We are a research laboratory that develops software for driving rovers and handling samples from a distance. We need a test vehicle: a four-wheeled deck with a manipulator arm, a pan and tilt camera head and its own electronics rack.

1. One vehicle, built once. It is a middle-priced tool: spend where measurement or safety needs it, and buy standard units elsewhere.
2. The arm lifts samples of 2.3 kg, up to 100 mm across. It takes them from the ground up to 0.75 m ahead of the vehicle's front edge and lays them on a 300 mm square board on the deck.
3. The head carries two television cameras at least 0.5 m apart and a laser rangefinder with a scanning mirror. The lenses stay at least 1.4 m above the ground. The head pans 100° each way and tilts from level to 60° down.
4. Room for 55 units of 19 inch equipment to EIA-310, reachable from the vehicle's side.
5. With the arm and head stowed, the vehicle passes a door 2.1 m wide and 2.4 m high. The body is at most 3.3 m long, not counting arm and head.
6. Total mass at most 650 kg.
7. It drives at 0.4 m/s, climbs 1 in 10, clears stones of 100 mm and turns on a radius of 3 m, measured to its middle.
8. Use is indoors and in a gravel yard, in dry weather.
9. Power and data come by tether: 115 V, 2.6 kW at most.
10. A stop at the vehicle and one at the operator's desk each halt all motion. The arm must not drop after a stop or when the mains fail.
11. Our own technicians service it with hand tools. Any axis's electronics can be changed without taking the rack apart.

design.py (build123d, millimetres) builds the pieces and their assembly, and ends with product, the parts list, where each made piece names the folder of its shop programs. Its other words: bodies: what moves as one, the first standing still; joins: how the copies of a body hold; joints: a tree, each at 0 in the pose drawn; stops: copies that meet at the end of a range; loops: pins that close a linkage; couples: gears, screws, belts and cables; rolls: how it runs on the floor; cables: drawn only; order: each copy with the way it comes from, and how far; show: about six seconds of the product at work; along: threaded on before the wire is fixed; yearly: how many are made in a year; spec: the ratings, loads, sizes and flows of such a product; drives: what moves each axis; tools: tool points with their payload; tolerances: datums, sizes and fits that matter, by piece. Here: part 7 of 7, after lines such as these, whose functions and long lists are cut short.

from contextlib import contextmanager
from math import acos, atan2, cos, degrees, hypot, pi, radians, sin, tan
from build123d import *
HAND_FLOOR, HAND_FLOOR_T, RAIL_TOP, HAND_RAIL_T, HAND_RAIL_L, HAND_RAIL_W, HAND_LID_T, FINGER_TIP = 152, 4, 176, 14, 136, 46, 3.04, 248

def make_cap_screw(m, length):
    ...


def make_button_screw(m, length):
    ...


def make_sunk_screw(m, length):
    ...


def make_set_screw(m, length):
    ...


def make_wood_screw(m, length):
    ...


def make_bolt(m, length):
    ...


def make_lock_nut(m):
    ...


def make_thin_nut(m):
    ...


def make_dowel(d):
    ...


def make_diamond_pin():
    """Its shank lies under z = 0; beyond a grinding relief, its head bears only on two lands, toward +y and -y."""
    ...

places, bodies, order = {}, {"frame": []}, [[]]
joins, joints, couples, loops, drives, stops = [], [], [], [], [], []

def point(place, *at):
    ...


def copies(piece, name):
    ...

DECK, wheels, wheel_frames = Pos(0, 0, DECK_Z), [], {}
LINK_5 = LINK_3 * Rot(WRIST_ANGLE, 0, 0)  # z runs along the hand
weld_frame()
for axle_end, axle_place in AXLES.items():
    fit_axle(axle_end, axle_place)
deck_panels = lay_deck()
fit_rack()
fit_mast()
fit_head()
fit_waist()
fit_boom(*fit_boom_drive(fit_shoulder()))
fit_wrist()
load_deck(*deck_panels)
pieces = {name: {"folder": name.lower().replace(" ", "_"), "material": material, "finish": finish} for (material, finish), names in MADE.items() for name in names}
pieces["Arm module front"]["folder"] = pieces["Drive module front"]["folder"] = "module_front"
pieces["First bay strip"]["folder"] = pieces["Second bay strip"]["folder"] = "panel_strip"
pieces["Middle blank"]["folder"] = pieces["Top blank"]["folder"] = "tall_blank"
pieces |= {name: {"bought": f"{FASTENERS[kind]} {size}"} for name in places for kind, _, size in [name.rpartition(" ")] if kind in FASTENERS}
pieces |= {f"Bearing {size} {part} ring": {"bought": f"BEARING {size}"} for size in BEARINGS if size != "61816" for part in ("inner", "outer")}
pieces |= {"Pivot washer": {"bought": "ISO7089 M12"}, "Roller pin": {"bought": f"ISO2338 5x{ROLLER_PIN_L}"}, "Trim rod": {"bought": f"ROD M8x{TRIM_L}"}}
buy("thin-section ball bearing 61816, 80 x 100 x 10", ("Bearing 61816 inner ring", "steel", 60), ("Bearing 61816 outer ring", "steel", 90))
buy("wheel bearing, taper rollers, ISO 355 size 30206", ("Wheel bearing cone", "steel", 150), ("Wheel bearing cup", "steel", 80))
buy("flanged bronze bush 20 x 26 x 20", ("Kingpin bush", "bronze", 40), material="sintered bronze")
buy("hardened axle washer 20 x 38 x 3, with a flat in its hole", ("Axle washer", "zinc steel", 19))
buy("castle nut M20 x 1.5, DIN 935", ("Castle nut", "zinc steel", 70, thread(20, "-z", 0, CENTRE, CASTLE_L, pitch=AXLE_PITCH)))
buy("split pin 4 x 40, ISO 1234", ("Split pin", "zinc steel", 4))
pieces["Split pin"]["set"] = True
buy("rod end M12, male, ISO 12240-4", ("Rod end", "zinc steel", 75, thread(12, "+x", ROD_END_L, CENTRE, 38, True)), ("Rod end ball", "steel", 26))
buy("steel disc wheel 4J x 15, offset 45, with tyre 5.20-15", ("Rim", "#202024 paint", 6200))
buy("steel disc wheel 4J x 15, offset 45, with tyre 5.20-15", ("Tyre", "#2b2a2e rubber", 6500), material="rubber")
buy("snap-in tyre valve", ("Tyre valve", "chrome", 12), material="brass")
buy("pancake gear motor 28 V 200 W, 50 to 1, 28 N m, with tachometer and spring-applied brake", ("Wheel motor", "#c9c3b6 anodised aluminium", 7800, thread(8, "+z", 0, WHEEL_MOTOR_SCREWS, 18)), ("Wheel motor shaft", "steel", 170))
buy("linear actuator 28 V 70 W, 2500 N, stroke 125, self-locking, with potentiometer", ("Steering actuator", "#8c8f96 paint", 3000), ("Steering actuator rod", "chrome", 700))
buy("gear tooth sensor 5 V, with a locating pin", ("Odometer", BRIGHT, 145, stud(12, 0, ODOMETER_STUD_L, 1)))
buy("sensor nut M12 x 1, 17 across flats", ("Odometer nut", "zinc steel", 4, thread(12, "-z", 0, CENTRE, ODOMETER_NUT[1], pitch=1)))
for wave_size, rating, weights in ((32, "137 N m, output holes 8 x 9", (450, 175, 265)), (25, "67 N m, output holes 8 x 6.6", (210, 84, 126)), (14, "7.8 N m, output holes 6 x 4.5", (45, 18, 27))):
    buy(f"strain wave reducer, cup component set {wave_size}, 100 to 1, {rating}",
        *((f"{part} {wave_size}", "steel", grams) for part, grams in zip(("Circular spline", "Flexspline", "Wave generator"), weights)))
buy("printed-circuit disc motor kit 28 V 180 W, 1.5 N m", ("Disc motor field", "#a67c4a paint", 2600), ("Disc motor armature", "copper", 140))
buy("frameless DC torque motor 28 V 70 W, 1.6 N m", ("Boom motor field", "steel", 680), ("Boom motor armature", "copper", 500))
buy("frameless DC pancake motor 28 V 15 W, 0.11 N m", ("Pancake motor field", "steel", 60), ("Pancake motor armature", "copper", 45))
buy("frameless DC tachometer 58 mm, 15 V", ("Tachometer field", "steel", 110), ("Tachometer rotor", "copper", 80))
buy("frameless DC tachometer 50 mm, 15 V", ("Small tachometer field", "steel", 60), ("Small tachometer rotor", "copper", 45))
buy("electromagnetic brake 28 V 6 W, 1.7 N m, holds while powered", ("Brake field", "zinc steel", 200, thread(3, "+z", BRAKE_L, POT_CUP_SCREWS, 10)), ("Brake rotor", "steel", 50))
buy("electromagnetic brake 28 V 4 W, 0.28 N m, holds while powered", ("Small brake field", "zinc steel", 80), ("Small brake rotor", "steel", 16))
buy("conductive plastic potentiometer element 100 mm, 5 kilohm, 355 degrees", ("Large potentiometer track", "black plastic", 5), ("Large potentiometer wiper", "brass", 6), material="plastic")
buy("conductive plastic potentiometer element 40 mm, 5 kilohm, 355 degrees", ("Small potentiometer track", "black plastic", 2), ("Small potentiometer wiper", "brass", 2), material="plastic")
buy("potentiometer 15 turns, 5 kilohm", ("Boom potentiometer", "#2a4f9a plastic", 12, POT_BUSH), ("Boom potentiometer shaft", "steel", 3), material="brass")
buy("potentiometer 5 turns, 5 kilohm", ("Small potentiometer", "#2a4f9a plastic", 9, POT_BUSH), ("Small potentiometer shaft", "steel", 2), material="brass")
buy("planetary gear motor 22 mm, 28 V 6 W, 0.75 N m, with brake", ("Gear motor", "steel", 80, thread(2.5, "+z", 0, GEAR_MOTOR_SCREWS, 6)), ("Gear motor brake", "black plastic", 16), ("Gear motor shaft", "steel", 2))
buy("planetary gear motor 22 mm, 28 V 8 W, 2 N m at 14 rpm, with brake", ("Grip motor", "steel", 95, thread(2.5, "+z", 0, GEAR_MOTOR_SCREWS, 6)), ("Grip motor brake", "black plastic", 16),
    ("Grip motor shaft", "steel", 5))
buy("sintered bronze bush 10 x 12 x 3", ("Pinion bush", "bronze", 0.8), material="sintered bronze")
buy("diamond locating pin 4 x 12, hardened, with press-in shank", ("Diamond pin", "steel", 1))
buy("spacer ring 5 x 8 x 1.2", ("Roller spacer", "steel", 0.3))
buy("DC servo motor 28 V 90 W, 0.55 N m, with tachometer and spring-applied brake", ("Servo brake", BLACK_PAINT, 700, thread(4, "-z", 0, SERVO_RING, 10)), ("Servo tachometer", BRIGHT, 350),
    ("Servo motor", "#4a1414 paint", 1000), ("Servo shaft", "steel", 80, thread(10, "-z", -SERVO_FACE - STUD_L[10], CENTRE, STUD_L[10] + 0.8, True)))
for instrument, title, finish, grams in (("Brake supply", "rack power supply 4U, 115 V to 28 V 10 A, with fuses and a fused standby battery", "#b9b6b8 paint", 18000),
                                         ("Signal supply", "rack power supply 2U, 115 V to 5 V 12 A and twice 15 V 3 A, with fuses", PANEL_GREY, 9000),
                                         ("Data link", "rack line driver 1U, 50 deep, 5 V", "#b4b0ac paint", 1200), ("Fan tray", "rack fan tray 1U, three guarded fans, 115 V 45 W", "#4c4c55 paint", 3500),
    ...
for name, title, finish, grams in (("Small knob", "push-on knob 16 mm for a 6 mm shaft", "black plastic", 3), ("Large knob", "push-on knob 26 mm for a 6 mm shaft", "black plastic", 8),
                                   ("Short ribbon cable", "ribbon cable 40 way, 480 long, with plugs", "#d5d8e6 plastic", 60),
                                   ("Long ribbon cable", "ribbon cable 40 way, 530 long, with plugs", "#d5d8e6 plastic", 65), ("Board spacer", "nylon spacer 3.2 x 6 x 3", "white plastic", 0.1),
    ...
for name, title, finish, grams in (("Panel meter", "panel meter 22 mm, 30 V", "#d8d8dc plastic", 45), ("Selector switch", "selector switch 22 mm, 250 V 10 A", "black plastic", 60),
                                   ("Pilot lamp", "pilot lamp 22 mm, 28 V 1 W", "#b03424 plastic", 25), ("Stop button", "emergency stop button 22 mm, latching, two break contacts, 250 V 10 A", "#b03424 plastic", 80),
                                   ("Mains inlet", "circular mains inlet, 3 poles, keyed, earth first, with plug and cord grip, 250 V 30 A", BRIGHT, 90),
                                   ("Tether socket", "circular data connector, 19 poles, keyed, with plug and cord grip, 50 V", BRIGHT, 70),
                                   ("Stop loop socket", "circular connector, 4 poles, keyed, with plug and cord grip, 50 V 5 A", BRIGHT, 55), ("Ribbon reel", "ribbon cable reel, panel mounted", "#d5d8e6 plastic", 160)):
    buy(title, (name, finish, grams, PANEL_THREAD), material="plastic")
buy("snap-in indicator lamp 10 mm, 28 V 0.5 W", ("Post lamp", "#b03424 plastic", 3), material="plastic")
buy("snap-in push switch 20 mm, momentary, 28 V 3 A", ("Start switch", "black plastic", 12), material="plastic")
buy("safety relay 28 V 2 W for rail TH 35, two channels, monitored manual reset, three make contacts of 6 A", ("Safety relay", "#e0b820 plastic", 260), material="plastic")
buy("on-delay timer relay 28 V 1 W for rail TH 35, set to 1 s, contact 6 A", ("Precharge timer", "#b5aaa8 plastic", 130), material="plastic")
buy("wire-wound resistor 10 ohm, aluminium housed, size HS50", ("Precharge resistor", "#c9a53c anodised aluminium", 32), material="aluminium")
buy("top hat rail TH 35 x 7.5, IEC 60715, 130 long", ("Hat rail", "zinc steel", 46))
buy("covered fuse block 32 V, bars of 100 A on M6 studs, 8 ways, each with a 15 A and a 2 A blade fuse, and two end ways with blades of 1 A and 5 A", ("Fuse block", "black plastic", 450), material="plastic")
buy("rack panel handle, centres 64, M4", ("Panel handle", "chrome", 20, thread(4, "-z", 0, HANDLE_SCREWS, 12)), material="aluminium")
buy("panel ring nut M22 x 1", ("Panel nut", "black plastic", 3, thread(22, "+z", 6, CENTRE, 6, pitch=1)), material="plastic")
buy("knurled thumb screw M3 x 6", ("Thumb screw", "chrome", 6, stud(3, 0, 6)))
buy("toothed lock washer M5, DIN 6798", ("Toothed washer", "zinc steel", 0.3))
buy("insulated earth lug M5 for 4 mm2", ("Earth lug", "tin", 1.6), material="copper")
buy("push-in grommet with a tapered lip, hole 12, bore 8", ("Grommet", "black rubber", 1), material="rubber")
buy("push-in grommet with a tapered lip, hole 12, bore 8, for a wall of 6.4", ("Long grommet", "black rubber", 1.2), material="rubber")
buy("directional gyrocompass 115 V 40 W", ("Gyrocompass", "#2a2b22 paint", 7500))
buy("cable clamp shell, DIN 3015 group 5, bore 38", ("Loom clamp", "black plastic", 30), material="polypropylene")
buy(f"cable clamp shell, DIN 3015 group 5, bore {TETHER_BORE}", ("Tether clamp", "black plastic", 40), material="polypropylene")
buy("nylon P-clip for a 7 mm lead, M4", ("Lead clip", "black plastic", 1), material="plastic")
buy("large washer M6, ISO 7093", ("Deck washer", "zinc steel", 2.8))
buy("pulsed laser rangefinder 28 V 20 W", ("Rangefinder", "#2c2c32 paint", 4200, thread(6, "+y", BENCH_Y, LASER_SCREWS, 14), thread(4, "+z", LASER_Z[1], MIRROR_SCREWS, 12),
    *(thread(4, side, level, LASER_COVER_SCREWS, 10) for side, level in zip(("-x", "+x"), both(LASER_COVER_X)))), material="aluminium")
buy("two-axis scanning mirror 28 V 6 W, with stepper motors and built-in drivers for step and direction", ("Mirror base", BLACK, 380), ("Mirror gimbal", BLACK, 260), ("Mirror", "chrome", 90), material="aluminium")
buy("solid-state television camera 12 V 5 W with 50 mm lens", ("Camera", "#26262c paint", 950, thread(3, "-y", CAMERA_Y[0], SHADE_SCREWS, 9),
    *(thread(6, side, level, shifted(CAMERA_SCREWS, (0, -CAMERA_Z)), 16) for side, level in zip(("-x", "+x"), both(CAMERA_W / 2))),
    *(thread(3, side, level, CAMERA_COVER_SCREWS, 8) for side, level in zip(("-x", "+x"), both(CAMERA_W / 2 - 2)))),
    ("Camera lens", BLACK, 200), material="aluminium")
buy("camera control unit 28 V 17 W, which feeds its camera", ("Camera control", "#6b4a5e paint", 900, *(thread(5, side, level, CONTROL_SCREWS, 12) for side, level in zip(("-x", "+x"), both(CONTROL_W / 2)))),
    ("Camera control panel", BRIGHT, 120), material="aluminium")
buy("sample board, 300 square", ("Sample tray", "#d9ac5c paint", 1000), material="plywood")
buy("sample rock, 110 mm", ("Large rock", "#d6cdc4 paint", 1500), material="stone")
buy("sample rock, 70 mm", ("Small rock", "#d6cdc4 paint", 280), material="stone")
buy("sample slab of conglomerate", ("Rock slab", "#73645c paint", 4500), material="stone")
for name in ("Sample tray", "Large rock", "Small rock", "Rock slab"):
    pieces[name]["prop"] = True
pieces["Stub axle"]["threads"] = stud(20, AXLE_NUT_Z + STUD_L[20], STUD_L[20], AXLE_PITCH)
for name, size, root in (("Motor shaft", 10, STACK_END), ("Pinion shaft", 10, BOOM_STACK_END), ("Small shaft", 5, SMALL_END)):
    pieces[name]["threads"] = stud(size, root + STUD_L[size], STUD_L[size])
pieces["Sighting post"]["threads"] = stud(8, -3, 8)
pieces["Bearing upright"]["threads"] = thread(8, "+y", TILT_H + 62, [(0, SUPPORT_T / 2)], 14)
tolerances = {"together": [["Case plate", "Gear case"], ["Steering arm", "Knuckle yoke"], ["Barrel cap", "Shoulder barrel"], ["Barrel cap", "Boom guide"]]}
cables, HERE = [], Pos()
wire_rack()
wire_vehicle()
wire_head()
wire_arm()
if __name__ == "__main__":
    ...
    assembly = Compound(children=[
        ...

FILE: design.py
        *copies(make_bolt(8, 130), "Bolt M8x130"),  # Bolt M8x130
        *copies(make_bolt(10, 65), "Bolt M10x65"),  # Bolt M10x65
        *copies(make_bolt(12, 20), "Bolt M12x20"),  # Bolt M12x20
        *copies(make_bolt(12, 45), "Bolt M12x45"),  # Bolt M12x45
        *copies(make_bolt(12, 50), "Bolt M12x50"),  # Bolt M12x50
        *copies(make_bolt(12, 55), "Bolt M12x55"),  # Bolt M12x55
        *copies(make_button_screw(3, 6), "Button screw M3x6"),  # Button screw M3x6
        *copies(make_button_screw(3, 12), "Button screw M3x12"),  # Button screw M3x12
        *copies(make_button_screw(4, 8), "Button screw M4x8"),  # Button screw M4x8
        *copies(make_button_screw(4, 12), "Button screw M4x12"),  # Button screw M4x12
        *copies(make_button_screw(5, 10), "Button screw M5x10"),  # Button screw M5x10
        *copies(make_button_screw(5, 12), "Button screw M5x12"),  # Button screw M5x12
        *copies(make_button_screw(5, 16), "Button screw M5x16"),  # Button screw M5x16
        *copies(make_cap_screw(2.5, 8), "Cap screw M2.5x8"),  # Cap screw M2.5x8
        *copies(make_cap_screw(3, 8), "Cap screw M3x8"),  # Cap screw M3x8
        *copies(make_cap_screw(3, 10), "Cap screw M3x10"),  # Cap screw M3x10
        *copies(make_cap_screw(3, 12), "Cap screw M3x12"),  # Cap screw M3x12
        *copies(make_cap_screw(3, 16), "Cap screw M3x16"),  # Cap screw M3x16
        *copies(make_cap_screw(3, 25), "Cap screw M3x25"),  # Cap screw M3x25
        *copies(make_cap_screw(3, 30), "Cap screw M3x30"),  # Cap screw M3x30
        *copies(make_cap_screw(3, 40), "Cap screw M3x40"),  # Cap screw M3x40
        *copies(make_cap_screw(3, 45), "Cap screw M3x45"),  # Cap screw M3x45
        *copies(make_cap_screw(3, 70), "Cap screw M3x70"),  # Cap screw M3x70
        *copies(make_cap_screw(4, 8), "Cap screw M4x8"),  # Cap screw M4x8
        *copies(make_cap_screw(4, 10), "Cap screw M4x10"),  # Cap screw M4x10
        *copies(make_cap_screw(4, 16), "Cap screw M4x16"),  # Cap screw M4x16
        *copies(make_cap_screw(4, 40), "Cap screw M4x40"),  # Cap screw M4x40
        *copies(make_cap_screw(4, 60), "Cap screw M4x60"),  # Cap screw M4x60
        *copies(make_cap_screw(4, 80), "Cap screw M4x80"),  # Cap screw M4x80
        *copies(make_cap_screw(5, 8), "Cap screw M5x8"),  # Cap screw M5x8
        *copies(make_cap_screw(5, 10), "Cap screw M5x10"),  # Cap screw M5x10
        *copies(make_cap_screw(5, 12), "Cap screw M5x12"),  # Cap screw M5x12
        *copies(make_cap_screw(5, 20), "Cap screw M5x20"),  # Cap screw M5x20
        *copies(make_cap_screw(5, 110), "Cap screw M5x110"),  # Cap screw M5x110
        *copies(make_cap_screw(6, 16), "Cap screw M6x16"),  # Cap screw M6x16
        *copies(make_cap_screw(6, 25), "Cap screw M6x25"),  # Cap screw M6x25
        *copies(make_cap_screw(6, 35), "Cap screw M6x35"),  # Cap screw M6x35
        *copies(make_cap_screw(6, 70), "Cap screw M6x70"),  # Cap screw M6x70
        *copies(make_cap_screw(6, 100), "Cap screw M6x100"),  # Cap screw M6x100
        *copies(make_cap_screw(6, 140), "Cap screw M6x140"),  # Cap screw M6x140
        *copies(make_cap_screw(8, 16), "Cap screw M8x16"),  # Cap screw M8x16
        *copies(make_cap_screw(8, 20), "Cap screw M8x20"),  # Cap screw M8x20
        *copies(make_cap_screw(8, 25), "Cap screw M8x25"),  # Cap screw M8x25
        *copies(make_cap_screw(8, 35), "Cap screw M8x35"),  # Cap screw M8x35
        *copies(make_cap_screw(8, 50), "Cap screw M8x50"),  # Cap screw M8x50
        *copies(make_diamond_pin(), "Diamond pin"),  # Diamond pin
        *copies(make_dowel(4), "Dowel 4x12"),  # Dowel 4x12
        *copies(make_dowel(6), "Dowel 6x18"),  # Dowel 6x18
        *copies(make_dowel(8), "Dowel 8x24"),  # Dowel 8x24
        *copies(make_lock_nut(3), "Lock nut M3"),  # Lock nut M3
        *copies(make_lock_nut(5), "Lock nut M5"),  # Lock nut M5
        *copies(make_lock_nut(6), "Lock nut M6"),  # Lock nut M6
        *copies(make_lock_nut(8), "Lock nut M8"),  # Lock nut M8
        *copies(make_lock_nut(10), "Lock nut M10"),  # Lock nut M10
        *copies(make_lock_nut(12), "Lock nut M12"),  # Lock nut M12
        *copies(make_set_screw(3, 4), "Set screw M3x4"),  # Set screw M3x4
        *copies(make_set_screw(4, 4), "Set screw M4x4"),  # Set screw M4x4
        *copies(make_set_screw(4, 6), "Set screw M4x6"),  # Set screw M4x6
        *copies(make_set_screw(4, 16), "Set screw M4x16"),  # Set screw M4x16
        *copies(make_set_screw(5, 10), "Set screw M5x10"),  # Set screw M5x10
        *copies(make_set_screw(6, 16), "Set screw M6x16"),  # Set screw M6x16
        *copies(make_sunk_screw(3, 8), "Sunk screw M3x8"),  # Sunk screw M3x8
        *copies(make_sunk_screw(3, 12), "Sunk screw M3x12"),  # Sunk screw M3x12
        *copies(make_sunk_screw(4, 12), "Sunk screw M4x12"),  # Sunk screw M4x12
        *copies(make_sunk_screw(4, 16), "Sunk screw M4x16"),  # Sunk screw M4x16
        *copies(make_sunk_screw(4, 20), "Sunk screw M4x20"),  # Sunk screw M4x20
        *copies(make_sunk_screw(4, 25), "Sunk screw M4x25"),  # Sunk screw M4x25
        *copies(make_sunk_screw(5, 30), "Sunk screw M5x30"),  # Sunk screw M5x30
        *copies(make_sunk_screw(6, 25), "Sunk screw M6x25"),  # Sunk screw M6x25
        *copies(make_sunk_screw(6, 30), "Sunk screw M6x30"),  # Sunk screw M6x30
        *copies(make_sunk_screw(6, 40), "Sunk screw M6x40"),  # Sunk screw M6x40
        *copies(make_sunk_screw(8, 25), "Sunk screw M8x25"),  # Sunk screw M8x25
        *copies(make_sunk_screw(8, 30), "Sunk screw M8x30"),  # Sunk screw M8x30
        *copies(make_sunk_screw(8, 35), "Sunk screw M8x35"),  # Sunk screw M8x35
        *copies(make_sunk_screw(8, 50), "Sunk screw M8x50"),  # Sunk screw M8x50
        *copies(make_thin_nut(12), "Thin nut M12"),  # Thin nut M12
        *copies(make_wood_screw(5, 30), "Wood screw 5x30"),  # Wood screw 5x30
        *copies(make_wood_screw(5, 70), "Wood screw 5x70"),  # Wood screw 5x70
    ])

product = {
    "name": "Robot research vehicle", "yearly": 1, "pieces": pieces, "bodies": bodies, "joins": joins, "joints": joints, "stops": stops, "loops": loops, "couples": couples, "drives": drives,
    "tools": [{"on": "Hand lid-1", "at": point(LINK_5, 0, 0, FINGER_TIP - 18), "payload_kg": 2.3}],
    "rolls": {"along": [0, -1, 0], "wheels": wheels},
    "cables": cables, "order": order[0], "tolerances": tolerances,
    "show": [{"move": {"roll": 350, "pan": 25, "tilt": -20, "shoulder": -15}, "seconds": 1.5},
             {"move": {"pan": 0, "tilt": 8, "beam azimuth": 12, "beam elevation": -10, "waist": -15, "shoulder": 2, "boom": 150, "hand roll": 60, "grip": 9}, "seconds": 1.3},
             {"move": {"grip": -25}, "seconds": 0.5},
             {"move": {"shoulder": -33, "boom": -210, "wrist pitch": 25, "wrist roll": 30, "front steering": 40, "rear steering": 40}, "seconds": 1.2},
             {"move": {"waist": -200, "wrist roll": 0, "hand roll": 0, "pan": -60, "tilt": -10}, "seconds": 1.6},
             {"move": {"grip": 0}, "seconds": 0.5}],
    "spec": {"grams": 550000, "volts": 115, "watts": 2600},
}
